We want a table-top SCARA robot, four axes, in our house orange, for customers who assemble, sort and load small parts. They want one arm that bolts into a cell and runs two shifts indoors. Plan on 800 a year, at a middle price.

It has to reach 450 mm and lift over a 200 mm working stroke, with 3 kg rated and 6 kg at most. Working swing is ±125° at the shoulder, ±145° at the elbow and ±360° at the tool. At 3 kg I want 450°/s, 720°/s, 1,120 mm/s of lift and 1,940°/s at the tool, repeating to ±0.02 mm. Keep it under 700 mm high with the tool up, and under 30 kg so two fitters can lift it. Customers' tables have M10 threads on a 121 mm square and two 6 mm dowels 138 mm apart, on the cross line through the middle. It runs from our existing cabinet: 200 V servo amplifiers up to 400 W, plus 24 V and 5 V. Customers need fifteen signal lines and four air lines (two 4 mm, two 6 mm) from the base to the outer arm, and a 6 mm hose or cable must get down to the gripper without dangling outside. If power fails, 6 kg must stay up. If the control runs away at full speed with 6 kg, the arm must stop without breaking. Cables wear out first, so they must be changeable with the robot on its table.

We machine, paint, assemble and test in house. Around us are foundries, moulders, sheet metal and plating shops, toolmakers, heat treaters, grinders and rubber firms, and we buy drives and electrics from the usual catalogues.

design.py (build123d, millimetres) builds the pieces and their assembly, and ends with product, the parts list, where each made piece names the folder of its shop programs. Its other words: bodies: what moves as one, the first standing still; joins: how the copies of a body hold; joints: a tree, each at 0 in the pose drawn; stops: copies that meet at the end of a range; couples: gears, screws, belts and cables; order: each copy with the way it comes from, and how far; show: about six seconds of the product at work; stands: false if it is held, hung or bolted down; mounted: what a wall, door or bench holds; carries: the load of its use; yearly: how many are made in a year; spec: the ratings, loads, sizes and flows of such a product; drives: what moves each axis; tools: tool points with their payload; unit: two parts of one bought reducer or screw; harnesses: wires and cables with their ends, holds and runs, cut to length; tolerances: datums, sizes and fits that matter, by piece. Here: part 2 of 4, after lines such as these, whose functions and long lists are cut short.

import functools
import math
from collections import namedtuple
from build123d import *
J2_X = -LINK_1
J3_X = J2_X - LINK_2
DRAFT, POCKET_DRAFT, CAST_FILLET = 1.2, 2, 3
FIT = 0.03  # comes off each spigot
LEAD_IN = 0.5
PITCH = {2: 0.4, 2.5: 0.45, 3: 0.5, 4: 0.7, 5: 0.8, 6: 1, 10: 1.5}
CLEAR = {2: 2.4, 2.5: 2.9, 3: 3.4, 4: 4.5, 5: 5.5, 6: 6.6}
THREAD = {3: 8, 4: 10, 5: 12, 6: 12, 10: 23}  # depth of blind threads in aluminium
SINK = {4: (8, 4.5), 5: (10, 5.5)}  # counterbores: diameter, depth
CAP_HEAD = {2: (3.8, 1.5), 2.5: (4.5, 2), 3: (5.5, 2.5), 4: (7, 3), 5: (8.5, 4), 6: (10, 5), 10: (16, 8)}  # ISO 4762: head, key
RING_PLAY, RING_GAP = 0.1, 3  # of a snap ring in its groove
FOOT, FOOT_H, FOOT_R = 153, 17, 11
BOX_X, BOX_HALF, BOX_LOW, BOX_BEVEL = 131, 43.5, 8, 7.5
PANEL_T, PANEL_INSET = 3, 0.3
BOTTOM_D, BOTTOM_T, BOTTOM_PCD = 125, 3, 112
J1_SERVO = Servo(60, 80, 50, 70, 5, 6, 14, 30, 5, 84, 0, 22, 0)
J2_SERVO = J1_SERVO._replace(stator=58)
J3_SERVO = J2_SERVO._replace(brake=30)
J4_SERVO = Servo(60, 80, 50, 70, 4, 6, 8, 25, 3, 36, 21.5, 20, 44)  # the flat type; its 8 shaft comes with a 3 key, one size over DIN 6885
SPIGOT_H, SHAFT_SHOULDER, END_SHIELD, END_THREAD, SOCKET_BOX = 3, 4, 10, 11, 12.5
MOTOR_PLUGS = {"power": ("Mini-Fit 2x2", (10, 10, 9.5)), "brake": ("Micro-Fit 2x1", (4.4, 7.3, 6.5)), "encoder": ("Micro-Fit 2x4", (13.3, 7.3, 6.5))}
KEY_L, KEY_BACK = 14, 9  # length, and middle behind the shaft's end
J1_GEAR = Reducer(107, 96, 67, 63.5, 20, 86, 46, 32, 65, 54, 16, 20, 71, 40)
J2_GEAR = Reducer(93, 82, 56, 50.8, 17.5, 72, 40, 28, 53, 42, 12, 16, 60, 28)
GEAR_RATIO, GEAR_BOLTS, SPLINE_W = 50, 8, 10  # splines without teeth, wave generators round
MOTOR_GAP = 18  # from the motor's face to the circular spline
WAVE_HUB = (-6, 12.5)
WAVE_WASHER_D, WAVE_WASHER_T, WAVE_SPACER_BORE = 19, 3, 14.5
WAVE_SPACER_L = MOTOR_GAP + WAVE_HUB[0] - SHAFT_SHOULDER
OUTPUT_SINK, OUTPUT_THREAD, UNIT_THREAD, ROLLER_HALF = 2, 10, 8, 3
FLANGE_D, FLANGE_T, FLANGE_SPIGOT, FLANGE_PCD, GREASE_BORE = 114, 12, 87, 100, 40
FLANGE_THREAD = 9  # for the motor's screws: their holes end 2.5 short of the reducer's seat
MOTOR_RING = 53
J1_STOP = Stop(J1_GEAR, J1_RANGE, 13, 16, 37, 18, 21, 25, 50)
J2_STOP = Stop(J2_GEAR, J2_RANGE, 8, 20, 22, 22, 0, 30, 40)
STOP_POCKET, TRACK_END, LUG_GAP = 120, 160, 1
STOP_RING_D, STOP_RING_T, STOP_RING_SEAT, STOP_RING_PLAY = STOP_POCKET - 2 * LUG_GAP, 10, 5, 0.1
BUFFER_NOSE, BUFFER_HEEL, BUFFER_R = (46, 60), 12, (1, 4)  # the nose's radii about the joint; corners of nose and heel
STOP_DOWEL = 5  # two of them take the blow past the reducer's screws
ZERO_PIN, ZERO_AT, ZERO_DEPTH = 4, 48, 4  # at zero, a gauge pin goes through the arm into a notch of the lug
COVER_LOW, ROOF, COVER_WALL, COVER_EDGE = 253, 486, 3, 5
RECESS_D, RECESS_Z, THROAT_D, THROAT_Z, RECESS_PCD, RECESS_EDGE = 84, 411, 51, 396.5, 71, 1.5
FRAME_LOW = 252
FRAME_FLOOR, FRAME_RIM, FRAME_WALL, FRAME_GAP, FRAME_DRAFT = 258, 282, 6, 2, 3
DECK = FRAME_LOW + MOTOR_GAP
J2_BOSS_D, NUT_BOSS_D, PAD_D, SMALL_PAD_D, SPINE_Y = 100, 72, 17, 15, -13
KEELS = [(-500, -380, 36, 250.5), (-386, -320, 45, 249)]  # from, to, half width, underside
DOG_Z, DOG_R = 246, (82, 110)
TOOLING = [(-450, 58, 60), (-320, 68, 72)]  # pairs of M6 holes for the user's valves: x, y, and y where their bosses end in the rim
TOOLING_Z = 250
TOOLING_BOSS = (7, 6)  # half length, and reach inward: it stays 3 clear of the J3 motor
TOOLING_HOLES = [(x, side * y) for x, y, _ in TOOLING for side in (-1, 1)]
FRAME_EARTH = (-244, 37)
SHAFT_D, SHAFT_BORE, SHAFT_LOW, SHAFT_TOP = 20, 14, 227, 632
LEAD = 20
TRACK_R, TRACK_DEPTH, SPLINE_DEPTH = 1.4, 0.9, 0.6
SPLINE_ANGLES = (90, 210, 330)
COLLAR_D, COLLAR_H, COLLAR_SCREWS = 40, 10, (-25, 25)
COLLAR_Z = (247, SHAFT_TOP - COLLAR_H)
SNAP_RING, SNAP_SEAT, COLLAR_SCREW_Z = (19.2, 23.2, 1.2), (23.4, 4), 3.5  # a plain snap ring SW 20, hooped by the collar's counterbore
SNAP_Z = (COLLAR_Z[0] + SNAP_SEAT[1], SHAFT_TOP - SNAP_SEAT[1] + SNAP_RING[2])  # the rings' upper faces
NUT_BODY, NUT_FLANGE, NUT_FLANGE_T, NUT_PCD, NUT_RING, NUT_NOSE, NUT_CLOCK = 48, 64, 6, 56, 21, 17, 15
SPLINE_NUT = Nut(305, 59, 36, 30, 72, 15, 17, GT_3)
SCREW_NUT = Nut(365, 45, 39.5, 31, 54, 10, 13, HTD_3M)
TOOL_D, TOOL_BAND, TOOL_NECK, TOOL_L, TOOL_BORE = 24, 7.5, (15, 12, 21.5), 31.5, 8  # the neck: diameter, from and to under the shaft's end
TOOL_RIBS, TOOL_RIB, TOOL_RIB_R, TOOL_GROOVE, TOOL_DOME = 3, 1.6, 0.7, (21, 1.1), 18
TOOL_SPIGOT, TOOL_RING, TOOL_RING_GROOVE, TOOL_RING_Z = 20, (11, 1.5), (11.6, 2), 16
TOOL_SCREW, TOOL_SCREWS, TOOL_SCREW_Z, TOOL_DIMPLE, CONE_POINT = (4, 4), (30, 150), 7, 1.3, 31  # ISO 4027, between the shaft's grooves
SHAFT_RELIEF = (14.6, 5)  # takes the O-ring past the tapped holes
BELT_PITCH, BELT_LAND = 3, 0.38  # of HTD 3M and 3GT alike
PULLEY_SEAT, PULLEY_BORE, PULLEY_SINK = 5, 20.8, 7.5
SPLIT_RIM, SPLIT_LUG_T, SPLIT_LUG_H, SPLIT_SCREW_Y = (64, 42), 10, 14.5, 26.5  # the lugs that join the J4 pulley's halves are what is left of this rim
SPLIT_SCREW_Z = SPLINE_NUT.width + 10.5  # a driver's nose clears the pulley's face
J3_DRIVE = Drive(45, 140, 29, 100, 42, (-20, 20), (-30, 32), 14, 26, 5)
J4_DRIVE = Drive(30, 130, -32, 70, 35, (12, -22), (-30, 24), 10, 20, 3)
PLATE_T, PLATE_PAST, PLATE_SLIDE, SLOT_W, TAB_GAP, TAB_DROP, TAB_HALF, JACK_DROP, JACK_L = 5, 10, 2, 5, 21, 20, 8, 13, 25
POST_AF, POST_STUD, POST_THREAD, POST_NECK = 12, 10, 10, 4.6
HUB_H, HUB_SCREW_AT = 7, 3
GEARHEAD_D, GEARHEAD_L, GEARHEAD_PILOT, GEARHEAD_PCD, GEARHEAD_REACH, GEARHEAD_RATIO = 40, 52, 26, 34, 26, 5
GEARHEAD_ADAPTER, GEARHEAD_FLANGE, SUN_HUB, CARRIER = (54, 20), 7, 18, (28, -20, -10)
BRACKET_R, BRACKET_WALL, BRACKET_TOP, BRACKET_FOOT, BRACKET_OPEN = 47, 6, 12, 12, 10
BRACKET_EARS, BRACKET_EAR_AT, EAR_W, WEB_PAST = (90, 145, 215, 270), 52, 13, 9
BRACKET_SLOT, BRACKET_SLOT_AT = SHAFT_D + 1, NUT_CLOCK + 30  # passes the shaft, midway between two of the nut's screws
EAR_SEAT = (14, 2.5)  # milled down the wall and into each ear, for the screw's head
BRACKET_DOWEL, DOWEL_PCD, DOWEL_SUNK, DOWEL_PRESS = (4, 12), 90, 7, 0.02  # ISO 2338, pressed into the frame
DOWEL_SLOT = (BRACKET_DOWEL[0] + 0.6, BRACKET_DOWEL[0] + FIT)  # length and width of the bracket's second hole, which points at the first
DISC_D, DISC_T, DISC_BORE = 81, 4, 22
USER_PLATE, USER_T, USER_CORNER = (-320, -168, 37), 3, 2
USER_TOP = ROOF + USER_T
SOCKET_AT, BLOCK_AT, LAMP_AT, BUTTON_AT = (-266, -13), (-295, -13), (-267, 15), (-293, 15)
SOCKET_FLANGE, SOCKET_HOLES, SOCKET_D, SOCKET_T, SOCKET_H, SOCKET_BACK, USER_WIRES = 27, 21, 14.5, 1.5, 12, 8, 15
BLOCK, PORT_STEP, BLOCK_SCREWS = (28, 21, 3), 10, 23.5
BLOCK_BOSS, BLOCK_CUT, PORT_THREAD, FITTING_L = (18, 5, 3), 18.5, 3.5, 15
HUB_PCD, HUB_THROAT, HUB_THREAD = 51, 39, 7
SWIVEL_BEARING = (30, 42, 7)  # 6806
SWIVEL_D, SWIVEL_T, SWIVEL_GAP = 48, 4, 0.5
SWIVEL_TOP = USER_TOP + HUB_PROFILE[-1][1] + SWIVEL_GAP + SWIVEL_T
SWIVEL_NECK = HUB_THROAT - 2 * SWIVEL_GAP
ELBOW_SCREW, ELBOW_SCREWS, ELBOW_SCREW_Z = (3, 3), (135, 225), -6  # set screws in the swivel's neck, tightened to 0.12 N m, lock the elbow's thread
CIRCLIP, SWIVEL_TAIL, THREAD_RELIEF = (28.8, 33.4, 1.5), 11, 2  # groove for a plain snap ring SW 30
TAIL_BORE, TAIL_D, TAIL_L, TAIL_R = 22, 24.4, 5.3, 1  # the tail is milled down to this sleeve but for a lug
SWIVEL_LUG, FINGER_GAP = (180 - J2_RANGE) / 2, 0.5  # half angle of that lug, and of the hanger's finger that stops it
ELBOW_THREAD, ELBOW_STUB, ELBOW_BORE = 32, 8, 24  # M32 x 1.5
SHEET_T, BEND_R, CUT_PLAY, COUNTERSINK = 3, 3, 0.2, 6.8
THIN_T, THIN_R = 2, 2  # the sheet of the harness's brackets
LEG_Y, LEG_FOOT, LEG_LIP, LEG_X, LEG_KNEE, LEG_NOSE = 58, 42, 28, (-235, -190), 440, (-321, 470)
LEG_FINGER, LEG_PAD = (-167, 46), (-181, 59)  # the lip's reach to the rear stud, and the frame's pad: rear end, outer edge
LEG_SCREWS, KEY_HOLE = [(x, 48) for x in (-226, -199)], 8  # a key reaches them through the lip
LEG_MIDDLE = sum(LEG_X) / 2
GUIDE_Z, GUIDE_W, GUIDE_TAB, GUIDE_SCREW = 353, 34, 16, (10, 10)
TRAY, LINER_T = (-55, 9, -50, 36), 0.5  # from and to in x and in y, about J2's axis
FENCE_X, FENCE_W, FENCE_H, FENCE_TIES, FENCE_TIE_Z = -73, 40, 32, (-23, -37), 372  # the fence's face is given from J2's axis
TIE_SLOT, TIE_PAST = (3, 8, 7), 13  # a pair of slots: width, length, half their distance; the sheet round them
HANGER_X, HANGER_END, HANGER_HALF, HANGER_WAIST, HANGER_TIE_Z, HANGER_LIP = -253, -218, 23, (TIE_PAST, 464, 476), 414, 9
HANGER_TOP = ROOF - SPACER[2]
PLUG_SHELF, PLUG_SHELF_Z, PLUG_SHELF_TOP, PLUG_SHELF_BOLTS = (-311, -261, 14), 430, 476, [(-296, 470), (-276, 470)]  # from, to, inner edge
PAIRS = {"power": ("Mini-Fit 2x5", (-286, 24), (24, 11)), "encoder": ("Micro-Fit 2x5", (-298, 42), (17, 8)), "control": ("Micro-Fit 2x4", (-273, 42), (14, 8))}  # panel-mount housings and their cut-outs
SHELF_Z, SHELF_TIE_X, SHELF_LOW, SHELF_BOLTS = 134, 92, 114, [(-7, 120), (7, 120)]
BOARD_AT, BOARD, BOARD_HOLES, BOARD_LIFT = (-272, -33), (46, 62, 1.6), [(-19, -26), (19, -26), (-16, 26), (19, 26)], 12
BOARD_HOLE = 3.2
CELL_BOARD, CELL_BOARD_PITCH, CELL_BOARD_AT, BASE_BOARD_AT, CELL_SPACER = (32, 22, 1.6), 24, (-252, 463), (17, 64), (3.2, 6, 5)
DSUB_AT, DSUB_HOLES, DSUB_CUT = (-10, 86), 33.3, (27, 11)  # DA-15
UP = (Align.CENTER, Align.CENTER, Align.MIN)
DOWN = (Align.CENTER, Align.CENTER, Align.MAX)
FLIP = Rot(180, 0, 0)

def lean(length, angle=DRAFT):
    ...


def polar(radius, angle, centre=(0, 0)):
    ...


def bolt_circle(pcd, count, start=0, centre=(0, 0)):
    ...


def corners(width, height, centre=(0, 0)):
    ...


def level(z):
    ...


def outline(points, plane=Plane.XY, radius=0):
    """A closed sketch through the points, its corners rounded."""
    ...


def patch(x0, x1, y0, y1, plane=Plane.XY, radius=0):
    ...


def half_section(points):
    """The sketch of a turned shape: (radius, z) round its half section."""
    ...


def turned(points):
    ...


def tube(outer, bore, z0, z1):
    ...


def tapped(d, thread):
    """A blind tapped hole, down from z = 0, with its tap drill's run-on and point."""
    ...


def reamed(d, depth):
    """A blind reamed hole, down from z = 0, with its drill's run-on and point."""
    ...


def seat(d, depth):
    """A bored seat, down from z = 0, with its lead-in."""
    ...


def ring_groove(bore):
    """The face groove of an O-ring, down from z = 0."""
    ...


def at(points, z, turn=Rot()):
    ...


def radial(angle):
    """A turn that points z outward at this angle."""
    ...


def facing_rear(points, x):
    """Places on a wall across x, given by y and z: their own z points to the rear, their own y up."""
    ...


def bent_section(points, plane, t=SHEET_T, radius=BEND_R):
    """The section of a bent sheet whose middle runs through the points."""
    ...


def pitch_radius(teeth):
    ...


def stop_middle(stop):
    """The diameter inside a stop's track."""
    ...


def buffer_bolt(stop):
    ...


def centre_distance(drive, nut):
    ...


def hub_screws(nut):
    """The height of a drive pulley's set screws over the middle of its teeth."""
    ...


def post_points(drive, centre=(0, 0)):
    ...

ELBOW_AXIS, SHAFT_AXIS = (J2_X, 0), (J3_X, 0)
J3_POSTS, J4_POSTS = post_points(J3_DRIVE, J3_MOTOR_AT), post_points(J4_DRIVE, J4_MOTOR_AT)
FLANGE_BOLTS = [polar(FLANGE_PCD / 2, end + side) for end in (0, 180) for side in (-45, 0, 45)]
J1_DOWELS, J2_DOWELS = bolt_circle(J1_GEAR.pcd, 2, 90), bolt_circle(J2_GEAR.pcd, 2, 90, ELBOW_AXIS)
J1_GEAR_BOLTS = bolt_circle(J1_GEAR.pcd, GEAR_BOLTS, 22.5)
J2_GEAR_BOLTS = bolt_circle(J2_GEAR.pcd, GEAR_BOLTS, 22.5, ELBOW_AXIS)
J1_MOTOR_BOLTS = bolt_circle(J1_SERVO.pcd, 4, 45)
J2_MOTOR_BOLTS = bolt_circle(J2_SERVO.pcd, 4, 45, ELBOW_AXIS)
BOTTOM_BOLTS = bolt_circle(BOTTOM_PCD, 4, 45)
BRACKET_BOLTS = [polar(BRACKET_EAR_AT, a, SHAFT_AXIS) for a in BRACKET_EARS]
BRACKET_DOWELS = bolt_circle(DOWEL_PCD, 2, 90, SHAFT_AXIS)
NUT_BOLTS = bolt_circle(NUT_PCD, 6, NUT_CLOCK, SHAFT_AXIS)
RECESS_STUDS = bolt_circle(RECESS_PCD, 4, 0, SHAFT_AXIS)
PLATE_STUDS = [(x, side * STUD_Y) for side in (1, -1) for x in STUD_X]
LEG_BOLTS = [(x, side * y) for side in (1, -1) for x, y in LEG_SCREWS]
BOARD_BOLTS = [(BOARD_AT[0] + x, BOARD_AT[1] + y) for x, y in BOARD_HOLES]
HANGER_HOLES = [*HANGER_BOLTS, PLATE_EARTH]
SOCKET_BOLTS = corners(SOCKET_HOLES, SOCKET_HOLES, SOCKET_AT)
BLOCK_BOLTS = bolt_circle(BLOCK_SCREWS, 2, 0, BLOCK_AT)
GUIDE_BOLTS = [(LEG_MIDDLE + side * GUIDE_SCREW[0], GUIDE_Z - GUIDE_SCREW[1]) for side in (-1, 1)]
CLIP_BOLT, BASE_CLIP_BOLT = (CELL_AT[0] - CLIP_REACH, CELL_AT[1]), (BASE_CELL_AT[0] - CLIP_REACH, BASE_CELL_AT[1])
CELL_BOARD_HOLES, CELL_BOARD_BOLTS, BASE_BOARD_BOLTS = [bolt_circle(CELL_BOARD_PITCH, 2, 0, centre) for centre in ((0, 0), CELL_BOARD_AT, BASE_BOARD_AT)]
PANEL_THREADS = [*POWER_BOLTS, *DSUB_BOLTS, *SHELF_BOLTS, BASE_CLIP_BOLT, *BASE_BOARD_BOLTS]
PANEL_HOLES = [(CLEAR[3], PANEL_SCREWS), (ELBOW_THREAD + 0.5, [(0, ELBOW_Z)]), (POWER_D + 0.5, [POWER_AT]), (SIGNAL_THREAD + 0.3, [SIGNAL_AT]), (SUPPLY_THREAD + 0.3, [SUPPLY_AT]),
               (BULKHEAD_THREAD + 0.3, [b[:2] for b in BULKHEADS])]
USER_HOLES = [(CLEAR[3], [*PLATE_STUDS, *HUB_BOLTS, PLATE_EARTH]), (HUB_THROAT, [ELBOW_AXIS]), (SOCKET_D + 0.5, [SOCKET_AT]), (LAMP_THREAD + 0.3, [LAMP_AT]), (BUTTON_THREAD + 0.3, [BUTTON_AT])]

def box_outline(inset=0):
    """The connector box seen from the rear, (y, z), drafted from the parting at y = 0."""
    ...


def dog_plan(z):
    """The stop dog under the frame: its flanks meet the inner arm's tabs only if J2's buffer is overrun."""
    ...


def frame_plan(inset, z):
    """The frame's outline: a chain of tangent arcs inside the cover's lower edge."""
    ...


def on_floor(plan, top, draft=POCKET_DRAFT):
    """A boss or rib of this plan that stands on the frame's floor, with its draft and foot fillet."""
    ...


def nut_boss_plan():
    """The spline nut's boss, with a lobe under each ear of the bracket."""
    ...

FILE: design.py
def motor_boss_plan():
    """The J2 motor's boss, with a pad for each leg of the stand."""
    with BuildSketch(mode=Mode.PRIVATE) as plan:
        with Locations(ELBOW_AXIS):
            Circle(J2_BOSS_D / 2)
        with Locations(((LEG_X[0] + LEG_PAD[0]) / 2, 0)):
            Rectangle(LEG_PAD[0] - LEG_X[0], 2 * LEG_PAD[1])
        fillet([v for v in plan.vertices() if abs(v.Y) > 1], 6)
    return plan.sketch


@functools.cache
def frame_skin(stock=0):
    """The outer arm frame as its pattern forms it, with stock on the faces that are milled."""
    edge, height = COVER_WALL + FRAME_GAP, FRAME_RIM - FRAME_LOW
    rim, deck = edge + lean(height, FRAME_DRAFT), DECK + stock
    with BuildPart(mode=Mode.PRIVATE) as tray:
        loft([frame_plan(rim + FRAME_WALL + lean(height, POCKET_DRAFT), FRAME_FLOOR), frame_plan(rim + FRAME_WALL, FRAME_RIM)], ruled=True)
        fillet(tray.edges().group_by(Axis.Z)[0], CAST_FILLET)
    web = on_floor(patch(BRACKET_EAR_AT - 8, BRACKET_EAR_AT + WEB_PAST, -EAR_W / 2, EAR_W / 2, radius=2), FRAME_RIM - 1)
    with BuildPart(mode=Mode.PRIVATE) as frame:
        loft([frame_plan(edge, FRAME_LOW), frame_plan(rim, FRAME_RIM)], ruled=True)
        add(tray.part, mode=Mode.SUBTRACT)
        add(on_floor(motor_boss_plan(), deck))
        add(on_floor(nut_boss_plan(), SPLINE_NUT.z + stock, DRAFT))
        add(on_floor(patch(J3_X, J2_X, SPINE_Y - FRAME_WALL / 2, SPINE_Y + FRAME_WALL / 2, radius=2), DECK - 2))
        add([Pos(*SHAFT_AXIS) * Rot(0, 0, angle) * web for angle in BRACKET_EARS[1:3]])
        add([on_floor(patch(x - TOOLING_BOSS[0], x + TOOLING_BOSS[0], side * (y - TOOLING_BOSS[1]), side * end, radius=2), DECK + 2) for x, y, end in TOOLING for side in (-1, 1)])
        for d, points in ((PAD_D, J3_POSTS + J4_POSTS), (SMALL_PAD_D, [*BOARD_BOLTS, FRAME_EARTH])):
            pad = on_floor(Face(Wire.make_circle(d / 2)), deck)
            with Locations(points):
                add(pad)
        with Locations(at(TOOLING_HOLES, FRAME_LOW)):
            Cone(FRAME_WALL - 0.5, FRAME_WALL, FRAME_LOW - TOOLING_Z, align=DOWN)
        for start, end, half, low in KEELS:
            extrude(patch(start, end, -half, half, level(FRAME_LOW), 20), low - FRAME_LOW, taper=30)
        extrude(dog_plan(FRAME_LOW), DOG_Z - FRAME_LOW, taper=DRAFT)
    return frame.part


def make_outer_arm_frame():
    with BuildPart() as frame:
        add(frame_skin())
        with Locations((J2_X, 0, DECK)):  # bored through, so that the motor lifts out with its wave generator
            add(seat(J2_SERVO.pilot, MOTOR_GAP), mode=Mode.SUBTRACT)
            add(ring_groove(MOTOR_RING), mode=Mode.SUBTRACT)
        with Locations(Pos(J2_X, 0, FRAME_LOW) * FLIP):
            add(seat(J2_GEAR.pilot, SPIGOT_H + LEAD_IN), mode=Mode.SUBTRACT)
            add(ring_groove(J2_GEAR.seat_ring), mode=Mode.SUBTRACT)
        with Locations((*SHAFT_AXIS, SPLINE_NUT.z)):
            add(seat(NUT_BODY, SPLINE_NUT.z - DOG_Z), mode=Mode.SUBTRACT)
        with Locations(at(BRACKET_DOWELS, SPLINE_NUT.z)):
            add(reamed(BRACKET_DOWEL[0] - DOWEL_PRESS, DOWEL_SUNK), mode=Mode.SUBTRACT)
        for d, points in ((5, J2_GEAR_BOLTS), (STOP_DOWEL - DOWEL_PRESS, J2_DOWELS)):
            with Locations(at(points, DECK)):
                Hole(d / 2)
        for d, places in ((5, at(J2_MOTOR_BOLTS, DECK)), (6, at(J3_POSTS + J4_POSTS, DECK) + at(TOOLING_HOLES, TOOLING_Z, FLIP)),
                          (4, at([*LEG_BOLTS, FRAME_EARTH], DECK) + at(NUT_BOLTS + BRACKET_BOLTS, SPLINE_NUT.z)), (3, at(BOARD_BOLTS, DECK))):
            with Locations(places):
                add(tapped(d, THREAD[d]), mode=Mode.SUBTRACT)
    return frame.part

def bracket_skin(stock=0):
    """The screw nut's bracket: a hood over the spline pulley, on four ears."""
    height = SCREW_NUT.z - SPLINE_NUT.z
    with BuildPart(mode=Mode.PRIVATE) as hood:
        revolve(half_section([(0, -stock), (BRACKET_R + lean(height + stock), -stock), (BRACKET_R - lean(stock), height + stock), (0, height + stock)]), Axis.Z)
        with BuildSketch(level(-stock)):
            for angle in BRACKET_EARS:
                with Locations(polar(BRACKET_EAR_AT - 5, angle)):
                    SlotCenterToCenter(10, EAR_W, rotation=angle)
        extrude(amount=BRACKET_FOOT + EAR_SEAT[1] + stock, taper=DRAFT)
    return hood.part


def bracket_room():
    """What the core leaves hollow in the hood, open toward the belt."""
    ceiling, inner = SCREW_NUT.z - SPLINE_NUT.z - BRACKET_TOP, BRACKET_R - BRACKET_WALL
    with BuildPart(mode=Mode.PRIVATE) as room:
        add(tube(2 * inner, 0, -BRACKET_TOP, ceiling))
        fillet(room.edges().sort_by(Axis.Z)[-1], CAST_FILLET)
        extrude(patch(BRACKET_OPEN, 2 * BRACKET_R, -2 * BRACKET_TOP, ceiling + 0.5, Plane.XZ, BRACKET_TOP), 2 * BRACKET_R, both=True)
    return room.part


def dowel_slot():
    """The round hole places the bracket, and this slot only clocks it."""
    with BuildSketch(mode=Mode.PRIVATE) as slot:
        with Locations((0, -DOWEL_PCD / 2)):
            SlotOverall(*DOWEL_SLOT, rotation=90)
    return slot.sketch


def make_nut_bracket():
    height = SCREW_NUT.z - SPLINE_NUT.z
    with BuildPart() as bracket:
        add(bracket_skin())
        add(bracket_room(), mode=Mode.SUBTRACT)
        with Locations((0, 0, height)):
            add(seat(NUT_BODY, BRACKET_TOP), mode=Mode.SUBTRACT)
        slot = patch(0, 2 * BRACKET_R, -BRACKET_SLOT / 2, BRACKET_SLOT / 2, level(height))  # the nut's steel flange bridges it
        extrude(Rot(0, 0, BRACKET_SLOT_AT) * slot, -BRACKET_TOP, mode=Mode.SUBTRACT)
        with Locations((-J3_X, 0, height)):
            for d, points in ((4, NUT_BOLTS), (3, RECESS_STUDS), (CLEAR[4], BRACKET_BOLTS)):
                with Locations(points):
                    Hole(d / 2)
            with Locations(BRACKET_BOLTS):
                Hole(EAR_SEAT[0] / 2, height - BRACKET_FOOT)
        with Locations(at([(x - J3_X, y) for x, y in BRACKET_DOWELS], 0, FLIP)):  # two dowels hold the screw nut in line with the spline nut
            add(reamed(BRACKET_DOWEL[0], DOWEL_SUNK), mode=Mode.SUBTRACT)
        extrude(dowel_slot(), DOWEL_SUNK, mode=Mode.SUBTRACT)
    return bracket.part


# ---- Turned and milled pieces
def make_motor_flange():
    r, spigot, step = FLANGE_D / 2, (FLANGE_SPIGOT - FIT) / 2, MOTOR_GAP - FLANGE_T
    with BuildPart() as flange:
        revolve(half_section([(GREASE_BORE / 2, 0), (spigot - LEAD_IN, 0), (spigot, LEAD_IN), (spigot, step), (r, step), (r, MOTOR_GAP - LEAD_IN), (r - LEAD_IN, MOTOR_GAP), (GREASE_BORE / 2, MOTOR_GAP)]), Axis.Z)
        for place, pilot, ring in ((FLIP, J1_SERVO.pilot, MOTOR_RING), (Pos(0, 0, MOTOR_GAP), J1_GEAR.pilot, J1_GEAR.seat_ring)):
            with Locations(place):
                add(seat(pilot, SPIGOT_H + LEAD_IN), mode=Mode.SUBTRACT)
                add(ring_groove(ring), mode=Mode.SUBTRACT)
        with Locations(at(FLANGE_BOLTS, MOTOR_GAP)):
            CounterBoreHole(CLEAR[5] / 2, SINK[5][0] / 2, SINK[5][1])
        for d, points in ((5, J1_GEAR_BOLTS), (STOP_DOWEL, J1_DOWELS)):
            with Locations(at(points, MOTOR_GAP)):
                Hole(d / 2)
        with Locations(at(J1_MOTOR_BOLTS, 0, FLIP)):
            add(tapped(5, FLANGE_THREAD), mode=Mode.SUBTRACT)
    return flange.part


def stop_ring_section(stop):
    """The turned section of a stop ring; its rim is milled down but for the lug."""
    r, bore, rim, top = STOP_RING_D / 2, (stop.gear.body + STOP_RING_PLAY) / 2, stop_middle(stop) / 2 + LUG_GAP, STOP_RING_T + stop.thick
    return [(rim, top), (rim, STOP_RING_SEAT), (bore, STOP_RING_SEAT), (bore, LEAD_IN), (bore + LEAD_IN, 0), (r, 0), (r, top)]


def stop_lug(stop):
    with BuildPart(mode=Mode.PRIVATE) as lug:
        revolve(Rot(0, 0, -stop.lug) * half_section(stop_ring_section(stop)), Axis.Z, 2 * stop.lug)
    return lug.part


def stop_ring(stop):
    with BuildPart() as ring:
        revolve(half_section([(r, min(z, STOP_RING_T)) for r, z in stop_ring_section(stop)]), Axis.Z)
        add(stop_lug(stop))
        extrude(patch(0, STOP_RING_D, -ZERO_PIN / 2, ZERO_PIN / 2, level(STOP_RING_T + stop.thick)), -ZERO_DEPTH, mode=Mode.SUBTRACT)
        with Locations(at(bolt_circle(stop.gear.pcd, GEAR_BOLTS, 22.5), STOP_RING_T)):
            CounterBoreHole(CLEAR[5] / 2, SINK[5][0] / 2, STOP_RING_T - STOP_RING_SEAT)
        with PolarLocations(stop.gear.pcd / 2, 2, 90):
            Hole(STOP_DOWEL / 2)
    return ring.part


def make_j1_stop_ring():
    return stop_ring(J1_STOP)


def make_j2_stop_ring():
    return stop_ring(J2_STOP)


def stop_buffer(stop):
    """The lug meets its nose, on y = 0; it widens to a heel, which keeps it from buckling and takes its screw."""
    (inner, outer), heel = BUFFER_NOSE, BUFFER_NOSE[1] + BUFFER_HEEL
    with BuildPart() as buffer:
        with BuildSketch() as plan:
            Polygon((inner, 0), (outer, 0), (heel, stop.length - BUFFER_HEEL), (heel, stop.length), (inner, stop.length), align=None)
            fillet([v for v in plan.vertices() if v.Y > 1], BUFFER_R[1])
            fillet([v for v in plan.vertices() if v.Y < 1], BUFFER_R[0])
        extrude(amount=stop.thick / 2, both=True)
        with Locations(buffer_bolt(stop)):
            Hole(CLEAR[5] / 2)
    return buffer.part


def make_j1_buffer():
    return stop_buffer(J1_STOP)


def make_j2_buffer():
    return stop_buffer(J2_STOP)


def make_wave_spacer():
    with BuildPart() as spacer:
        Cylinder(WAVE_WASHER_D / 2, WAVE_SPACER_L, align=UP)
        Hole(WAVE_SPACER_BORE / 2)
    return spacer.part


def make_wave_retainer():
    with BuildPart() as retainer:
        Cylinder(WAVE_WASHER_D / 2, WAVE_WASHER_T, align=UP)
        Hole(CLEAR[5] / 2)
    return retainer.part


def motor_post(length):
    relief = 2 * PITCH[6]
    with BuildPart() as post:
        extrude(hexagon(POST_AF), length)
        revolve(half_section([(0, 0), (POST_NECK / 2, 0), (POST_NECK / 2, -relief), (3, -relief), (3, 0.7 - POST_STUD), (2.3, -POST_STUD), (0, -POST_STUD)]), Axis.Z)
        with Locations((0, 0, length)):
            add(tapped(4, POST_THREAD), mode=Mode.SUBTRACT)
    return post.part


def make_j3_post():
    return motor_post(J3_DRIVE.post)


def make_j4_post():
    return motor_post(J4_DRIVE.post)


def pulley_teeth(teeth, form):
    """The section of pulley bar: round grooves between rounded tips, a tooth on +x."""
    tip, (radius, depth, corner) = pitch_radius(teeth) - BELT_LAND, form.groove
    with BuildSketch(mode=Mode.PRIVATE) as section:
        Circle(tip)
        with PolarLocations(tip - depth + radius, teeth, 180 / teeth):
            Circle(radius, mode=Mode.SUBTRACT)
        fillet([v for v in section.vertices() if abs(v.Y) > 0.01], corner)
    return section.sketch


def tooth_clock(nut):
    """The teeth of the split pulley are turned so that it parts in two grooves."""
    return 180 / nut.teeth if nut == SPLINE_NUT else 0


def nut_pulley_teeth(nut):
    return Rot(0, 0, tooth_clock(nut)) * pulley_teeth(nut.teeth, nut.form)


def nut_pulley(nut):
    with BuildPart() as pulley:
        extrude(nut_pulley_teeth(nut), nut.width)
        Hole(PULLEY_BORE / 2)
        with Locations(FLIP):
            add(seat(nut.seat, PULLEY_SEAT), mode=Mode.SUBTRACT)
        with Locations(at(bolt_circle(nut.pcd, 4, 45), nut.width)):
            CounterBoreHole(CLEAR[4] / 2, PULLEY_SINK / 2, SINK[4][1])
    return pulley.part


def make_screw_pulley():
    return nut_pulley(SCREW_NUT)


def make_spline_pulley():
    """One of two like halves, which close round the shaft between its nuts; two cross screws draw them face to face."""
    with BuildPart() as half:
        with BuildSketch(level(SPLINE_NUT.width)):
            Circle(SPLIT_RIM[0] / 2)
            Circle(SPLIT_RIM[1] / 2, mode=Mode.SUBTRACT)
            Rectangle(2 * SPLIT_LUG_T, 2 * SPLIT_RIM[0], mode=Mode.INTERSECT)
        extrude(amount=SPLIT_LUG_H)
        add(nut_pulley(SPLINE_NUT))
        split(bisect_by=Plane.YZ, keep=Keep.BOTTOM)
        for d, y in ((CLEAR[4], SPLIT_SCREW_Y), (4, -SPLIT_SCREW_Y)):
            with Locations(facing_rear([(y, SPLIT_SCREW_Z)], 0)):
                Hole(d / 2, SPLIT_LUG_T)
    return half.part


def make_dust_disc():
    """Closes the cover's throat over the J3 pulley, and carries the bumper that ends the down stroke."""
    with BuildPart() as disc:
        Cylinder(DISC_D / 2, DISC_T, align=UP)
        Hole(DISC_BORE / 2)
        with PolarLocations(RECESS_PCD / 2, 4):
            Hole(CLEAR[3] / 2)
    return disc.part


def make_stop_collar():
    """A snap ring in its counterbore takes the blow; the set screws only keep the collar over the ring."""
    with BuildPart() as collar:
        Cylinder(COLLAR_D / 2, COLLAR_H, align=UP)
        with Locations((0, 0, COLLAR_H)):
            CounterBoreHole(SHAFT_D / 2, SNAP_SEAT[0] / 2, SNAP_SEAT[1])
        rims = collar.edges().filter_by(GeomType.CIRCLE).group_by(Axis.Z)
        chamfer(rims[0] + rims[-1], LEAD_IN)
        with Locations([Pos(0, 0, COLLAR_SCREW_Z) * radial(a) for a in COLLAR_SCREWS]):
            Cylinder(4 / 2, COLLAR_D, align=UP, mode=Mode.SUBTRACT)
    return collar.part


def tool_ribs():
    """The upper and the lower face of each rib."""
    tops = [-TOOL_NECK[2] - k * (TOOL_RIB + TOOL_GROOVE[1]) for k in range(TOOL_RIBS)]
    return [(z, z - TOOL_RIB) for z in tops]


def tool_dimples():
    """Where the tips of the fitting's set screws lie; z points outward."""
    return [Pos(0, 0, TOOL_SCREW_Z) * radial(angle) * Pos(0, 0, (SHAFT_BORE - FIT) / 2 - TOOL_DIMPLE) for angle in TOOL_SCREWS]


def cone_point(d, length):
    return turned([(0, 0), (d / 2, lean(d / 2, CONE_POINT)), (d / 2, length), (0, length)])


def make_tool_fitting():
    """Its clear bore passes a hose or a cable; sealed in the shaft above its set screws, it also carries air or vacuum itself."""
    r, bore, rim, root, neck, low = (SHAFT_BORE - FIT) / 2, TOOL_BORE / 2, TOOL_D / 2, TOOL_GROOVE[0] / 2, TOOL_NECK[0] / 2, tool_ribs()[-1][1]
    ribs = [point for top, under in tool_ribs() for point in ((root, top), (rim, top), (rim, under), (root, under))]
    with BuildPart() as fitting:
        with BuildSketch(Plane.XZ) as section:
            with BuildLine():
                Polyline((bore, -TOOL_L), (bore, TOOL_SPIGOT), (r - 1, TOOL_SPIGOT), (r, TOOL_SPIGOT - 1), (r, 0), (rim, 0), (rim, -TOOL_BAND), (neck, -TOOL_NECK[1]), (neck, -TOOL_NECK[2]), *ribs[1:])
                RadiusArc((root, low), (bore, -TOOL_L), TOOL_DOME)
            make_face()
            fillet([v for v in section.vertices() if v.X > root + 1 and v.Y < -TOOL_NECK[1]], TOOL_RIB_R)
        revolve(axis=Axis.Z)
        add(tube(TOOL_D, TOOL_RING_GROOVE[0], TOOL_RING_Z - TOOL_RING_GROOVE[1] / 2, TOOL_RING_Z + TOOL_RING_GROOVE[1] / 2), mode=Mode.SUBTRACT)
        add([place * cone_point(*TOOL_SCREW) for place in tool_dimples()], mode=Mode.SUBTRACT)
    return fitting.part


def swivel_profile():
    """Flange, neck, shoulder and journal of the swivel."""
    bore, _, width = SWIVEL_BEARING
    r, neck, low = (bore - 0.01) / 2, SWIVEL_NECK / 2, USER_TOP - SWIVEL_TOP
    shoulder, end = low + 2 * width, low - SWIVEL_TAIL
    return [(SWIVEL_D / 2, 0), (SWIVEL_D / 2, -SWIVEL_T), (neck, -SWIVEL_T), (neck, shoulder + LEAD_IN), (r + 1.5, shoulder + LEAD_IN), (r + 1.5, shoulder), (r, shoulder), (r, end + LEAD_IN), (r - LEAD_IN, end)]


def swivel_bore():
    """The cable way, from the tail's mouth up."""
    r, end = TAIL_BORE / 2, swivel_profile()[-1][1]
    return [(r + LEAD_IN, end), (r, end + LEAD_IN), (r, -ELBOW_STUB - THREAD_RELIEF - 3), (ELBOW_BORE / 2, -ELBOW_STUB - THREAD_RELIEF)]


def wedge(radius, middle, half):
    return outline([(0, 0), polar(radius, middle - half), polar(radius, middle + half)])


def tail_plan():
    """The sleeve at the swivel's end, with its stop lug on +x."""
    with BuildSketch(mode=Mode.PRIVATE) as plan:
        Circle(TAIL_D / 2)
        add(wedge(CIRCLIP[1] / 2, 0, SWIVEL_LUG))
        fillet(plan.vertices().filter_by_position(Axis.X, 0, TAIL_D / 2), TAIL_R)
    return plan.sketch


def elbow_screws():
    """The set screws' places on the swivel's neck, where the hub's throat keeps them captive."""
    return [Pos(*polar(SWIVEL_NECK / 2, a), ELBOW_SCREW_Z) * radial(a) for a in ELBOW_SCREWS]


def make_conduit_swivel():
    """Of acetal, so that it needs no earth and the harness glides in it. Its lug is timed to its thread: it lies under the gland of an elbow screwed home."""
    groove, end = USER_TOP - SWIVEL_TOP, swivel_profile()[-1][1]
    with BuildPart() as swivel:
        revolve(half_section([*swivel_profile(), *swivel_bore(), (ELBOW_BORE / 2, 0)]), Axis.Z)
        add(tube(SWIVEL_D, CIRCLIP[0], groove - CIRCLIP[2] - RING_PLAY, groove), mode=Mode.SUBTRACT)
        add(tube(ELBOW_THREAD, 0, -ELBOW_STUB, 0), mode=Mode.SUBTRACT)
        add(tube(ELBOW_THREAD + 0.4, 0, -ELBOW_STUB - THREAD_RELIEF, -ELBOW_STUB), mode=Mode.SUBTRACT)
        with Locations(elbow_screws()):
            Cylinder(ELBOW_SCREW[0] / 2, SWIVEL_NECK / 2, align=DOWN, mode=Mode.SUBTRACT)
        with BuildSketch(level(end)):
            Circle(SWIVEL_D / 2)
            add(tail_plan(), mode=Mode.SUBTRACT)
        extrude(amount=TAIL_L, mode=Mode.SUBTRACT)
    return swivel.part


def make_air_block():
    length, width, height = BLOCK
    side, depth, corner = BLOCK_BOSS
    with BuildPart() as block:
        with BuildSketch():
            RectangleRounded(length, width, 1)
        extrude(amount=height)
        with BuildSketch():
            RectangleRounded(side, side, corner)
        extrude(amount=-depth)
        with GridLocations(PORT_STEP, PORT_STEP, 2, 2):
            Hole(5 / 2)
        with PolarLocations(BLOCK_SCREWS / 2, 2):
            Hole(CLEAR[2] / 2)
    return block.part


# ---- Sheet metal and board
def make_bottom_plate():
    with BuildPart() as plate:
        Cylinder(BOTTOM_D / 2, BOTTOM_T, align=UP)
        with Locations(at(BOTTOM_BOLTS, 0, FLIP)):
            CounterSinkHole(CLEAR[3] / 2, COUNTERSINK / 2, counter_sink_angle=90)
    return plate.part


def make_rear_panel():
    with BuildPart() as panel:
        extrude(outline(box_outline(PANEL_INSET)[1:]), PANEL_T)
        for d, points in PANEL_HOLES + [(3, PANEL_THREADS)]:
            with Locations(points):
                Hole(d / 2)
        with Locations(DSUB_AT):
            Box(*DSUB_CUT, PANEL_T, align=UP, mode=Mode.SUBTRACT)
    return panel.part


def make_user_plate():
    start, end, half = USER_PLATE
    with BuildPart() as plate:
        extrude(patch(start, end, -half, half, radius=USER_CORNER), USER_T)
        for d, points in USER_HOLES + [(2.5, SOCKET_BOLTS), (2, BLOCK_BOLTS)]:
            with Locations(points):
                Hole(d / 2)
        extrude(outline(corners(BLOCK_CUT, BLOCK_CUT, BLOCK_AT), radius=BLOCK_BOSS[2]), USER_T, mode=Mode.SUBTRACT)
    return plate.part


def motor_plate(drive, pilot, pcd, bolt_hole):
    """A motor's slotted plate; a jack screw in its tab bears on a post and tensions the belt."""
    reach, tab, y = drive.posts_x + PLATE_PAST, drive.posts_x + TAB_GAP + PLATE_T / 2, drive.posts_y[1]
    with BuildPart() as plate:
        extrude(patch(-reach, reach, *drive.half_plate), PLATE_T)
        fillet(plate.edges().filter_by(Axis.Z).group_by(Axis.X)[0], PLATE_T)
        extrude(bent_section([(reach, PLATE_T / 2), (tab, PLATE_T / 2), (tab, -TAB_DROP)], Plane.XZ.offset(-y), PLATE_T, PLATE_T), TAB_HALF, both=True)
        Hole(pilot / 2)
        with PolarLocations(pcd / 2, 4, 45):
            Hole(bolt_hole / 2)
        with BuildSketch():
            with Locations(post_points(drive)):
                SlotCenterToCenter(2 * PLATE_SLIDE, SLOT_W)
        extrude(amount=PLATE_T, mode=Mode.SUBTRACT)
        with Locations(Pos(tab, y, -JACK_DROP) * radial(0)):
            Cylinder(4 / 2, PLATE_T, mode=Mode.SUBTRACT)
    return plate.part


def make_j3_motor_plate():
    return motor_plate(J3_DRIVE, J3_SERVO.pilot + CUT_PLAY, J3_SERVO.pcd, J3_SERVO.bolt)


def make_j4_motor_plate():
    return motor_plate(J4_DRIVE, GEARHEAD_PILOT + CUT_PLAY, GEARHEAD_PCD, CLEAR[4])


def make_left_leg():
    """One side of the user plate's stand."""
    top, middle, (front, rear), (nose_x, nose_z), (end, finger) = ROOF - COVER_WALL, SHEET_T / 2, LEG_X, LEG_NOSE, LEG_FINGER
    with BuildPart() as leg:
        extrude(bent_section([(LEG_FOOT, DECK + middle), (LEG_Y + middle, DECK + middle), (LEG_Y + middle, top - middle), (LEG_LIP, top - middle)], Plane.YZ.offset(nose_x)), end - nose_x, dir=(1, 0, 0))
        extrude(outline([(nose_x, DECK), (front, DECK), (front, LEG_KNEE), (nose_x, nose_z)], Plane.XZ), -FOOT, mode=Mode.SUBTRACT)
        extrude(patch(rear, end, DECK, top - SHEET_T, Plane.XZ), -FOOT, mode=Mode.SUBTRACT)
        extrude(patch(rear, end, finger, FOOT), top, mode=Mode.SUBTRACT)
        for d, places in ((CLEAR[4], at(LEG_SCREWS, DECK)), (KEY_HOLE, at(LEG_SCREWS, top - SHEET_T)), (3, at(PLATE_STUDS[:3], top - SHEET_T))):
            with Locations(places):
                Cylinder(d / 2, SHEET_T, align=UP, mode=Mode.SUBTRACT)
        with BuildSketch(Plane.XZ):
            with Locations(GUIDE_BOLTS):
                Circle(CLEAR[3] / 2)
            with Locations(CLIP_BOLT, *CELL_BOARD_BOLTS, *PLUG_SHELF_BOLTS):
                Circle(3 / 2)
        extrude(amount=-FOOT, mode=Mode.SUBTRACT)
    return leg.part


def make_right_leg():
    with BuildPart() as leg:
        add(make_left_leg())
        mirror(about=Plane.XZ, mode=Mode.REPLACE)
    return leg.part


def tie_slots(plane):
    """The two slots of a cable tie, for a bundle along the plane's y."""
    width, length, half = TIE_SLOT
    with BuildSketch(plane, mode=Mode.PRIVATE) as slots:
        with GridLocations(2 * half, 0, 2, 1):
            Rectangle(width, length)
    return slots.sketch


def make_harness_guide():
    """The stand's cross bar: a tray between the J2 encoder and the harness's loop, with a fence to which the arm's looms are tied."""
    middle, side, fence = THIN_T / 2, LEG_Y - THIN_T / 2, FENCE_X + THIN_T / 2
    with BuildPart() as guide:
        extrude(bent_section([(-side, -GUIDE_TAB), (-side, middle), (side, middle), (side, -GUIDE_TAB)], Plane.YZ.offset(LEG_MIDDLE - J2_X), THIN_T, THIN_R), GUIDE_W / 2, both=True)
        extrude(bent_section([(0, middle), (fence, middle), (fence, FENCE_H)], Plane.XZ.offset(-TRAY[2]), THIN_T, THIN_R), FENCE_W, dir=(0, 1, 0))
        extrude(patch(*TRAY), THIN_T)
        for y in FENCE_TIES:
            extrude(tie_slots(Plane.YZ.offset(fence).shift_origin((fence, y, FENCE_TIE_Z - GUIDE_Z))), THIN_T, both=True, mode=Mode.SUBTRACT)
        with Locations([(x - J2_X, 0, z - GUIDE_Z) for x, z in GUIDE_BOLTS]):
            Cylinder(3 / 2, 2 * LEG_Y, rotation=(90, 0, 0), mode=Mode.SUBTRACT)
    return guide.part


def hanger_throat():
    """The hanger's opening round the swivel, with the finger that stops it."""
    with BuildSketch(mode=Mode.PRIVATE) as throat:
        Circle(HUB_THROAT / 2)
        add(wedge(HUB_THROAT, 180, SWIVEL_LUG), mode=Mode.SUBTRACT)
        Circle(TAIL_D / 2 + FINGER_GAP)
        fillet(throat.vertices().filter_by_position(Axis.X, -HUB_THROAT, 0), FINGER_GAP)
    return Pos(ELBOW_AXIS) * throat.sketch

def make_coil_hanger():
    """Holds the arm's end of the harness's loop under the user plate; its lip turns the cut edge away from the loop."""
    x, z, low, (waist, waist_top, shoulder) = HANGER_X - THIN_T / 2, HANGER_TOP - THIN_T / 2, HANGER_TIE_Z - TIE_PAST, HANGER_WAIST
    side = [(waist, low), (waist, waist_top), (HANGER_HALF, shoulder), (HANGER_HALF, ROOF)]
    with BuildPart() as hanger:
        extrude(bent_section([(HANGER_END, z), (x, z), (x, low + THIN_T / 2), (HANGER_X + HANGER_LIP, low + THIN_T / 2)], Plane.XZ, THIN_T, THIN_R), HANGER_HALF, both=True)
        extrude(outline(side + [(-y, z) for y, z in side[::-1]], Plane.YZ), J3_X, mode=Mode.INTERSECT)
        extrude(tie_slots(Plane.YZ.offset(x).shift_origin((x, 0, HANGER_TIE_Z))), THIN_T, both=True, mode=Mode.SUBTRACT)
        extrude(hanger_throat(), ROOF, mode=Mode.SUBTRACT)
        with Locations(at(HANGER_HOLES, HANGER_TOP)):
            Hole(CLEAR[3] / 2)
    return hanger.part


def make_plug_bracket():
    """A shelf on the left leg, under the window; the arm's three connectors snap into its cut-outs."""
    (start, end, edge), y, z = PLUG_SHELF, LEG_Y - THIN_T / 2, PLUG_SHELF_Z - THIN_T / 2
    with BuildPart() as bracket:
        extrude(bent_section([(edge, z), (y, z), (y, PLUG_SHELF_TOP)], Plane.YZ.offset(start), THIN_T, THIN_R), end - start, dir=(1, 0, 0))
        for _, point, size in PAIRS.values():
            extrude(outline(corners(*size, point), level(PLUG_SHELF_Z)), -THIN_T, mode=Mode.SUBTRACT)
        with BuildSketch(Plane.XZ):
            with Locations(PLUG_SHELF_BOLTS):
                Circle(CLEAR[3] / 2)
        extrude(amount=-FOOT, mode=Mode.SUBTRACT)
    return bracket.part


def make_tie_bracket():
    """The strain relief behind the rear panel."""
    x, z = BOX_X - THIN_T / 2, SHELF_Z - THIN_T / 2
    with BuildPart() as bracket:
        extrude(bent_section([(x, SHELF_LOW), (x, z), (SHELF_TIE_X - TIE_SLOT[1], z)], Plane.XZ, THIN_T, THIN_R), TIE_PAST, both=True)
        extrude(tie_slots(Plane(origin=(SHELF_TIE_X, 0, z), x_dir=(0, 1, 0))), THIN_T, both=True, mode=Mode.SUBTRACT)
        with Locations(facing_rear(SHELF_BOLTS, BOX_X)):
            Hole(CLEAR[3] / 2)
    return bracket.part


def circuit_board(size, holes):
    with BuildPart() as board:
        Box(*size, align=UP)
        with Locations(holes):
            Hole(BOARD_HOLE / 2)
    return board.part


def make_arm_board():
    return circuit_board(BOARD, BOARD_HOLES)


def make_cell_board():
    return circuit_board(CELL_BOARD, CELL_BOARD_HOLES)


# ---- Bought: servo motors, reducers and gearhead
def servo_section(servo, z, notched=True):
    notch = servo.pcd / 2 * math.sqrt(0.5) - CAP_HEAD[servo.bolt][0] / 2 - 1
    with BuildSketch(level(z), mode=Mode.PRIVATE) as section:
        Rectangle(servo.square, servo.square)
        Circle(servo.corner / 2, mode=Mode.INTERSECT)
        if notched:
            with GridLocations(2 * notch + servo.square, 2 * notch + servo.square, 2, 2):
                RectangleRounded(servo.square, servo.square, 4, mode=Mode.SUBTRACT)
    return section.sketch


def socket_mouth(servo, kind):
    """The mouth of a motor's socket; its z is the way the plug comes out."""
    z = {"power": SOCKET_BOX - servo.stator, "brake": -servo.stator - servo.brake / 2, "encoder": -servo.stator - servo.brake - SOCKET_BOX / 2 - 0.5}[kind]
    side = servo.cap / 2 - 1.5 if kind == "encoder" and servo.cap else servo.square / 2
    return Plane(origin=(side + SOCKET_BOX - 0.5, 0, z), x_dir=(0, 1, 0), z_dir=(1, 0, 0)).location


def motor_socket(servo, kind):
    with BuildPart(mode=Mode.PRIVATE) as socket:
        with Locations(socket_mouth(servo, kind)):
            Box(max(SOCKET_BOX, MOTOR_PLUGS[kind][1][0] + 2), SOCKET_BOX, SOCKET_BOX, align=DOWN)
            Box(*MOTOR_PLUGS[kind][1], align=DOWN, mode=Mode.SUBTRACT)
    return socket.part


def make_servo_stator(servo):
    with BuildPart() as stator:
        extrude(servo_section(servo, 0, notched=False), -servo.flange)
        extrude(servo_section(servo, 0), -servo.stator)
        Cylinder((servo.pilot - FIT) / 2, SPIGOT_H, align=UP)
        add(motor_socket(servo, "power"))
        with PolarLocations(servo.pcd / 2, 4, 45):
            Cylinder(CLEAR[servo.bolt] / 2, servo.flange, align=DOWN, mode=Mode.SUBTRACT)
        Hole((servo.shaft + 3 + 2 * FIT) / 2)
        add(tube(servo.square / 2 + 1, 0, END_SHIELD - servo.stator, -END_SHIELD), mode=Mode.SUBTRACT)
    return stator.part


def key_place(shaft, key, reach):
    """Where a DIN 6885 key lies in its shaft; its z points out along +x."""
    return Pos(shaft / 2 - 0.6 * key, 0, reach - KEY_BACK) * radial(0)


def make_parallel_key(size, length=KEY_L):
    with BuildPart() as key:
        with BuildSketch():
            SlotOverall(length, size)
        extrude(amount=size)
    return key.part


def keyway(shaft, key):
    """A hub's bore with its DIN 6885 keyway on +x."""
    with BuildSketch(mode=Mode.PRIVATE) as bore:
        Circle(shaft / 2)
        Rectangle(shaft / 2 + 0.46 * key, key, align=(Align.MIN, Align.CENTER))
    return bore.sketch


def make_servo_rotor(servo):
    back = servo.stator + servo.brake
    with BuildPart() as rotor:
        Cylinder((servo.shaft - 0.01) / 2, servo.reach, align=UP)
        chamfer(rotor.edges().sort_by(Axis.Z)[-1], LEAD_IN)
        add(tube(servo.shaft + 3, 0, -back - 6, SHAFT_SHOULDER))
        add(tube(servo.square / 2, 0, END_SHIELD + 0.1 - servo.stator, -END_SHIELD - 0.1))  # magnets
        add(tube(servo.square / 2, 0, -back - 7, -back - 6))  # code disc
        if servo.brake:
            add(tube(0.7 * servo.square, 0, -servo.stator - 9, -servo.stator - 6))  # friction disc
        add(key_place(servo.shaft, servo.key, servo.reach) * make_parallel_key(servo.key), mode=Mode.SUBTRACT)
        if servo != J4_SERVO:
            add(tube(5, 0, servo.reach - END_THREAD, servo.reach), mode=Mode.SUBTRACT)
    return rotor.part


def make_servo_brake(servo):
    with BuildPart() as brake:
        extrude(servo_section(servo, -servo.stator), -servo.brake)
        add(motor_socket(servo, "brake"))
        add(tube(servo.shaft + 4, 0, -servo.stator - servo.brake, -servo.stator), mode=Mode.SUBTRACT)
        add(tube(0.7 * servo.square + 2, 0, -servo.stator - 9.2, -servo.stator - 5.8), mode=Mode.SUBTRACT)
    return brake.part


def make_servo_encoder(servo):
    back = servo.stator + servo.brake
    with BuildPart() as encoder:
        if servo.cap:
            add(tube(servo.cap, 0, -back - servo.encoder, -back))
            chamfer(encoder.edges().sort_by(Axis.Z)[0], 3)
        else:
            extrude(servo_section(servo, -back), -servo.encoder)
        add(motor_socket(servo, "encoder"))
        add(tube(0.7 * (servo.cap or servo.square), 0, -back - 10, -back), mode=Mode.SUBTRACT)
    return encoder.part


def make_circular_spline(gear):
    with BuildPart() as ring:
        Cylinder(gear.od / 2, SPLINE_W, align=UP)
        Cylinder((gear.pilot - FIT) / 2, SPIGOT_H, align=DOWN)
        Hole(0.501 * gear.pitch)  # the fine teeth are smooth faces
        with PolarLocations(gear.pcd / 2, GEAR_BOLTS, 22.5):
            Hole(CLEAR[5] / 2)
        with PolarLocations(gear.pcd / 2, 2, 90):
            Hole(STOP_DOWEL / 2)
    return ring.part


def make_flexspline(gear):
    r, wall, boss, end = 0.4965 * gear.pitch, 0.015 * gear.pitch, gear.bore, gear.cup
    with BuildPart() as cup:
        revolve(half_section([(r, 0), (r, SPLINE_W), (r - 0.3, SPLINE_W + 1), (r - 0.3, end - 3), (r - 2.5, end - 0.8), (boss, end - 0.8), (boss, end), (gear.bore / 2, end), (gear.bore / 2, end - 4),
                              (boss, end - 4), (boss, end - 1.5), (r - 2.8, end - 1.5), (r - wall, end - 3.3), (r - wall, 0)]), Axis.Z)
    return cup.part


def make_wave_generator(gear):
    ball, middle = 0.07 * gear.pitch, 0.41 * gear.pitch
    with BuildPart() as cam:
        add(tube(0.962 * gear.pitch, 0, 1, SPLINE_W - 1))
        add(tube(2 * middle + 0.8 * ball, 2 * middle - 0.8 * ball, SPLINE_W / 2, SPLINE_W), mode=Mode.SUBTRACT)
        with Locations(at(bolt_circle(2 * middle, 23), SPLINE_W / 2 + 0.3)):
            Sphere(ball / 2)
        add(tube(0.42 * gear.pitch + 2, 0, *WAVE_HUB))
        extrude(keyway(J1_SERVO.shaft, J1_SERVO.key), gear.cup, both=True, mode=Mode.SUBTRACT)
    return cam.part


def roller_race(gear, half):
    """The square race of a reducer's crossed rollers."""
    r, z = gear.output / 2 + 0.25, gear.cup + 4.5
    return turned([(r - half, z), (r, z - half), (r + half, z), (r, z + half)])


def make_reducer_housing(gear):
    """The outer ring of the crossed roller bearing, with the unit's flange."""
    with BuildPart() as ring:
        revolve(half_section([(gear.pitch / 2 + 2, SPLINE_W), (gear.od / 2, SPLINE_W), (gear.od / 2, gear.flange), (gear.body / 2, gear.flange), (gear.body / 2, gear.length - 4), (gear.body / 2 - 1, gear.length - 3),
                              (gear.output / 2 + 0.5, gear.length - 3), (gear.output / 2 + 0.5, gear.cup), (gear.pitch / 2 + 2, gear.cup)]), Axis.Z)
        add(roller_race(gear, ROLLER_HALF + FIT), mode=Mode.SUBTRACT)
        with PolarLocations(gear.pcd / 2, GEAR_BOLTS, 22.5):
            Hole(CLEAR[5] / 2)
        with PolarLocations(gear.pcd / 2, 2, 90):
            Hole(STOP_DOWEL / 2)
    return ring.part


def make_reducer_output(gear):
    """The inner ring of the crossed roller bearing, with its rollers as one ring."""
    with BuildPart() as ring:
        add(tube(gear.output - FIT, 0, gear.cup, gear.length))
        add(roller_race(gear, ROLLER_HALF))
        add(tube(gear.bore, 0, gear.cup, gear.length), mode=Mode.SUBTRACT)
        with Locations(at(bolt_circle(gear.out_pcd, gear.out_bolts), gear.length)):
            Hole(4 / 2, OUTPUT_THREAD)
    return ring.part


def make_gearhead_housing():
    """Planetary gearhead 40: the output face on z = 0, the motor's face at the far end."""
    with BuildPart() as housing:
        Cylinder(GEARHEAD_D / 2, GEARHEAD_L, align=DOWN)
        Cylinder((GEARHEAD_PILOT - FIT) / 2, 2, align=UP)
        add(tube(GEARHEAD_ADAPTER[0], 0, -GEARHEAD_L, GEARHEAD_ADAPTER[1] - GEARHEAD_L))
        extrude(servo_section(J4_SERVO, -GEARHEAD_L, notched=False), GEARHEAD_FLANGE)
        Hole((J4_DRIVE.bore + 2 + 2 * FIT) / 2)
        add(tube(J4_SERVO.pilot, 0, -GEARHEAD_L, -GEARHEAD_L + SHAFT_SHOULDER), mode=Mode.SUBTRACT)
        add(tube(SUN_HUB + 2 * FIT, 0, -GEARHEAD_L, CARRIER[1]), mode=Mode.SUBTRACT)
        add(tube(CARRIER[0] + 1, 0, CARRIER[1] - SHAFT_SHOULDER - 0.1, CARRIER[2] + 0.1), mode=Mode.SUBTRACT)
        with PolarLocations(GEARHEAD_PCD / 2, 4, 45):
            Cylinder(4 / 2, UNIT_THREAD, align=DOWN, mode=Mode.SUBTRACT)
        with PolarLocations(J4_SERVO.pcd / 2, 4, 45):
            Hole(J4_SERVO.bolt / 2)
    return housing.part


def make_gearhead_carrier():
    with BuildPart() as carrier:
        Cylinder((J4_DRIVE.bore - 0.01) / 2, GEARHEAD_REACH, align=UP)
        chamfer(carrier.edges().sort_by(Axis.Z)[-1], LEAD_IN)
        add(tube(J4_DRIVE.bore + 2, 0, CARRIER[2], SPIGOT_H))
        add(tube(CARRIER[0], 0, *CARRIER[1:]))
        add(key_place(J4_DRIVE.bore, J4_DRIVE.key, GEARHEAD_REACH) * make_parallel_key(J4_DRIVE.key), mode=Mode.SUBTRACT)
    return carrier.part


def make_gearhead_sun():
    """The sun wheel's hub, keyed to the motor's shaft."""
    with BuildPart() as sun:
        add(tube(SUN_HUB, 0, SHAFT_SHOULDER + 1 - GEARHEAD_L, CARRIER[1] - 0.2))
        add(tube(CARRIER[0], 0, CARRIER[1] - SHAFT_SHOULDER, CARRIER[1] - 0.2))
        extrude(Pos(0, 0, -GEARHEAD_L) * keyway(J4_SERVO.shaft, J4_SERVO.key), J4_SERVO.reach + 1, mode=Mode.SUBTRACT)
    return sun.part


# ---- Bought: ball screw spline, pulleys and belts
def make_spline_shaft():
    length, middle = SHAFT_TOP - SHAFT_LOW, SHAFT_D / 2 + TRACK_R - TRACK_DEPTH
    plain, relief, half = COLLAR_Z[0] + COLLAR_H - SHAFT_LOW, SHAFT_RELIEF[0] / 2, SHAFT_RELIEF[1] / 2
    with BuildPart(mode=Mode.PRIVATE) as turn:
        with BuildLine() as path:
            Helix(LEAD, LEAD, middle, lefthand=True)
        with BuildSketch(Plane.XZ):
            with Locations((middle, 0)):
                Circle(TRACK_R)
        sweep(path=path.line, is_frenet=True)
    with BuildPart() as shaft:
        Cylinder((SHAFT_D - 0.02) / 2, length, align=UP)  # 20 h7
        Hole(SHAFT_BORE / 2)
        chamfer(shaft.edges().filter_by(GeomType.CIRCLE), LEAD_IN)
        for k in range((length - plain - COLLAR_H) // LEAD):
            add(Pos(0, 0, plain + k * LEAD) * Rot(0, 0, 20) * turn.part, mode=Mode.SUBTRACT)
        with Locations([(*polar(SHAFT_D / 2 + TRACK_R - SPLINE_DEPTH, a), 0) for a in SPLINE_ANGLES]):
            Cylinder(TRACK_R, length, align=UP, mode=Mode.SUBTRACT)
        with Locations([(0, 0, z - SHAFT_LOW) for z in SNAP_Z]):  # both ends are machined to order
            add(tube(COLLAR_D, SNAP_RING[0], -SNAP_RING[2] - RING_PLAY / 2, RING_PLAY / 2), mode=Mode.SUBTRACT)
        with Locations((0, 0, TOOL_SCREW_Z)):
            add(turned([(SHAFT_BORE / 2, -half - 1), (relief, -half), (relief, half), (SHAFT_BORE / 2, half + 1), (0, half + 1), (0, -half - 1)]), mode=Mode.SUBTRACT)
        with Locations(tool_dimples()):
            Cylinder(TOOL_SCREW[0] / 2, SHAFT_D, align=UP, mode=Mode.SUBTRACT)
    return shaft.part


def nut_balls(nut, play):
    """The two angular contact rows of a rotary nut, each as one ring."""
    r, half = nut.seat / 2, 2 + play
    return [turned([(r - half, z), (r, z - half), (r + half, z), (r, z + half)]) for z in (NUT_FLANGE_T - 5, NUT_FLANGE_T + 5 - NUT_RING)]


def make_nut_ring(nut):
    with BuildPart() as ring:
        Cylinder(NUT_FLANGE / 2, NUT_FLANGE_T, align=UP)
        Cylinder((NUT_BODY - FIT) / 2, NUT_RING - NUT_FLANGE_T, align=DOWN)
        Hole(nut.seat / 2 + 0.5)
        add(nut_balls(nut, FIT), mode=Mode.SUBTRACT)
        with PolarLocations(NUT_PCD / 2, 6, NUT_CLOCK):
            Hole(CLEAR[4] / 2)
    return ring.part


def make_rotary_nut(nut):
    with BuildPart() as body:
        add(tube(nut.seat - FIT, SHAFT_D + 0.06, NUT_NOSE - nut.length, NUT_NOSE))
        add(nut_balls(nut, 0))
        with Locations(at(bolt_circle(nut.pcd, 4, 45), NUT_NOSE)):
            Hole(4 / 2, UNIT_THREAD)
        if nut == SPLINE_NUT:  # its rows of balls in the shaft's straight grooves
            with Locations(at([polar(SHAFT_D / 2 + TRACK_R - SPLINE_DEPTH, a) for a in SPLINE_ANGLES], NUT_NOSE)):
                Cylinder(TRACK_R - FIT, nut.length, align=DOWN)
    return body.part


def make_drive_pulley(drive, nut):
    """A flanged timing pulley, the middle of its teeth on z = 0."""
    half = nut.belt / 2 + 0.5
    with BuildPart() as pulley:
        extrude(pulley_teeth(drive.teeth, nut.form), half, both=True)
        for z in (-half - 1, half):
            add(tube(2 * pitch_radius(drive.teeth) + 4, 0, z, z + 1))
        add(tube(drive.hub, 0, half + 1, half + 1 + HUB_H))
        extrude(keyway(drive.bore, drive.key), 2 * HUB_H + half, both=True, mode=Mode.SUBTRACT)
        with Locations(Pos(0, 0, hub_screws(nut)) * radial(90), Pos(0, 0, hub_screws(nut)) * radial(180)):
            Cylinder(4 / 2, drive.hub, align=UP, mode=Mode.SUBTRACT)
    return pulley.part


def make_belt(drive, nut):
    """A timing belt round the nut's pulley at the origin and the drive pulley on +x, a tooth on -x."""
    big, small, centres = pitch_radius(nut.teeth), pitch_radius(drive.teeth), centre_distance(drive, nut)
    leave = math.degrees(math.acos((big - small) / centres))
    wrap, run = big * math.radians(180 - leave), centres * math.sin(math.radians(leave))
    length = 2 * (wrap + run + small * math.radians(leave))

    def point(s, out):
        s = (s + length / 2) % length - length / 2
        if abs(s) < wrap:
            x, y = polar(big + out, 180 - math.degrees(abs(s) / big))
        elif abs(s) < wrap + run:
            x, y = polar(abs(s) - wrap, leave - 90, polar(big + out, leave))
        else:
            x, y = polar(small + out, leave - math.degrees((abs(s) - wrap - run) / small), (centres, 0))
        return x, y * math.copysign(1, s)

    radius, height = nut.form.tooth
    with BuildPart() as belt:
        with BuildSketch():
            for out, mode in ((nut.form.back, Mode.ADD), (-BELT_LAND, Mode.SUBTRACT)):
                with BuildLine():
                    ThreePointArc(*[point(s, out) for s in (-wrap, 0, wrap)])
                    ThreePointArc(*[point(s, out) for s in (wrap + run, length / 2, -wrap - run)])
                    for side in (-1, 1):
                        Line(point(side * wrap, out), point(side * (wrap + run), out))
                make_face(mode=mode)
            with Locations([point(k * length / drive.belt_teeth, radius - height - BELT_LAND) for k in range(drive.belt_teeth)]):
                Circle(radius)
        extrude(amount=nut.belt / 2, both=True)
    return belt.part


# ---- Bought: fittings and sockets, each with the panel's face on z = 0
def hexagon(across_flats, z=0):
    with BuildSketch(level(z), mode=Mode.PRIVATE) as sketch:
        RegularPolygon(across_flats / 2, 6, major_radius=False)
    return sketch.sketch


def dome(d, z, rise):
    with BuildPart(mode=Mode.PRIVATE) as body:
        with BuildSketch(Plane.XZ):
            with BuildLine():
                Polyline((0, z + rise), (0, z), (d / 2, z))
                TangentArc((0, z + rise), (d / 2, z), tangent=(1, 0))
            make_face()
        revolve(axis=Axis.Z)
    return body.part


def contact_points(count, d):
    """The contacts of a round connector, on two circles."""
    inner = count // 3
    return bolt_circle(0.7 * d, count - inner) + bolt_circle(0.32 * d, inner, 18)


def make_user_socket():
    with BuildPart() as socket:
        with BuildSketch():
            RectangleRounded(SOCKET_FLANGE, SOCKET_FLANGE, 1.5)
        extrude(amount=SOCKET_T)
        add(tube(SOCKET_D, 0, -SOCKET_BACK, SOCKET_H))
        add(tube(SOCKET_D + 2, 0, 0, SOCKET_T + 2))
        Hole(SOCKET_D / 2 - 1.25)
        with GridLocations(SOCKET_HOLES, SOCKET_HOLES, 2, 2):
            Hole(CLEAR[2.5] / 2)
    return socket.part


def make_user_socket_insert():
    with BuildPart() as insert:
        add(tube(SOCKET_D - 2.5, 0, -SOCKET_BACK, SOCKET_H - LEAD_IN))
        with Locations(at(contact_points(USER_WIRES, SOCKET_D - 2.5), SOCKET_H)):
            Hole(0.6, 6)
    return insert.part
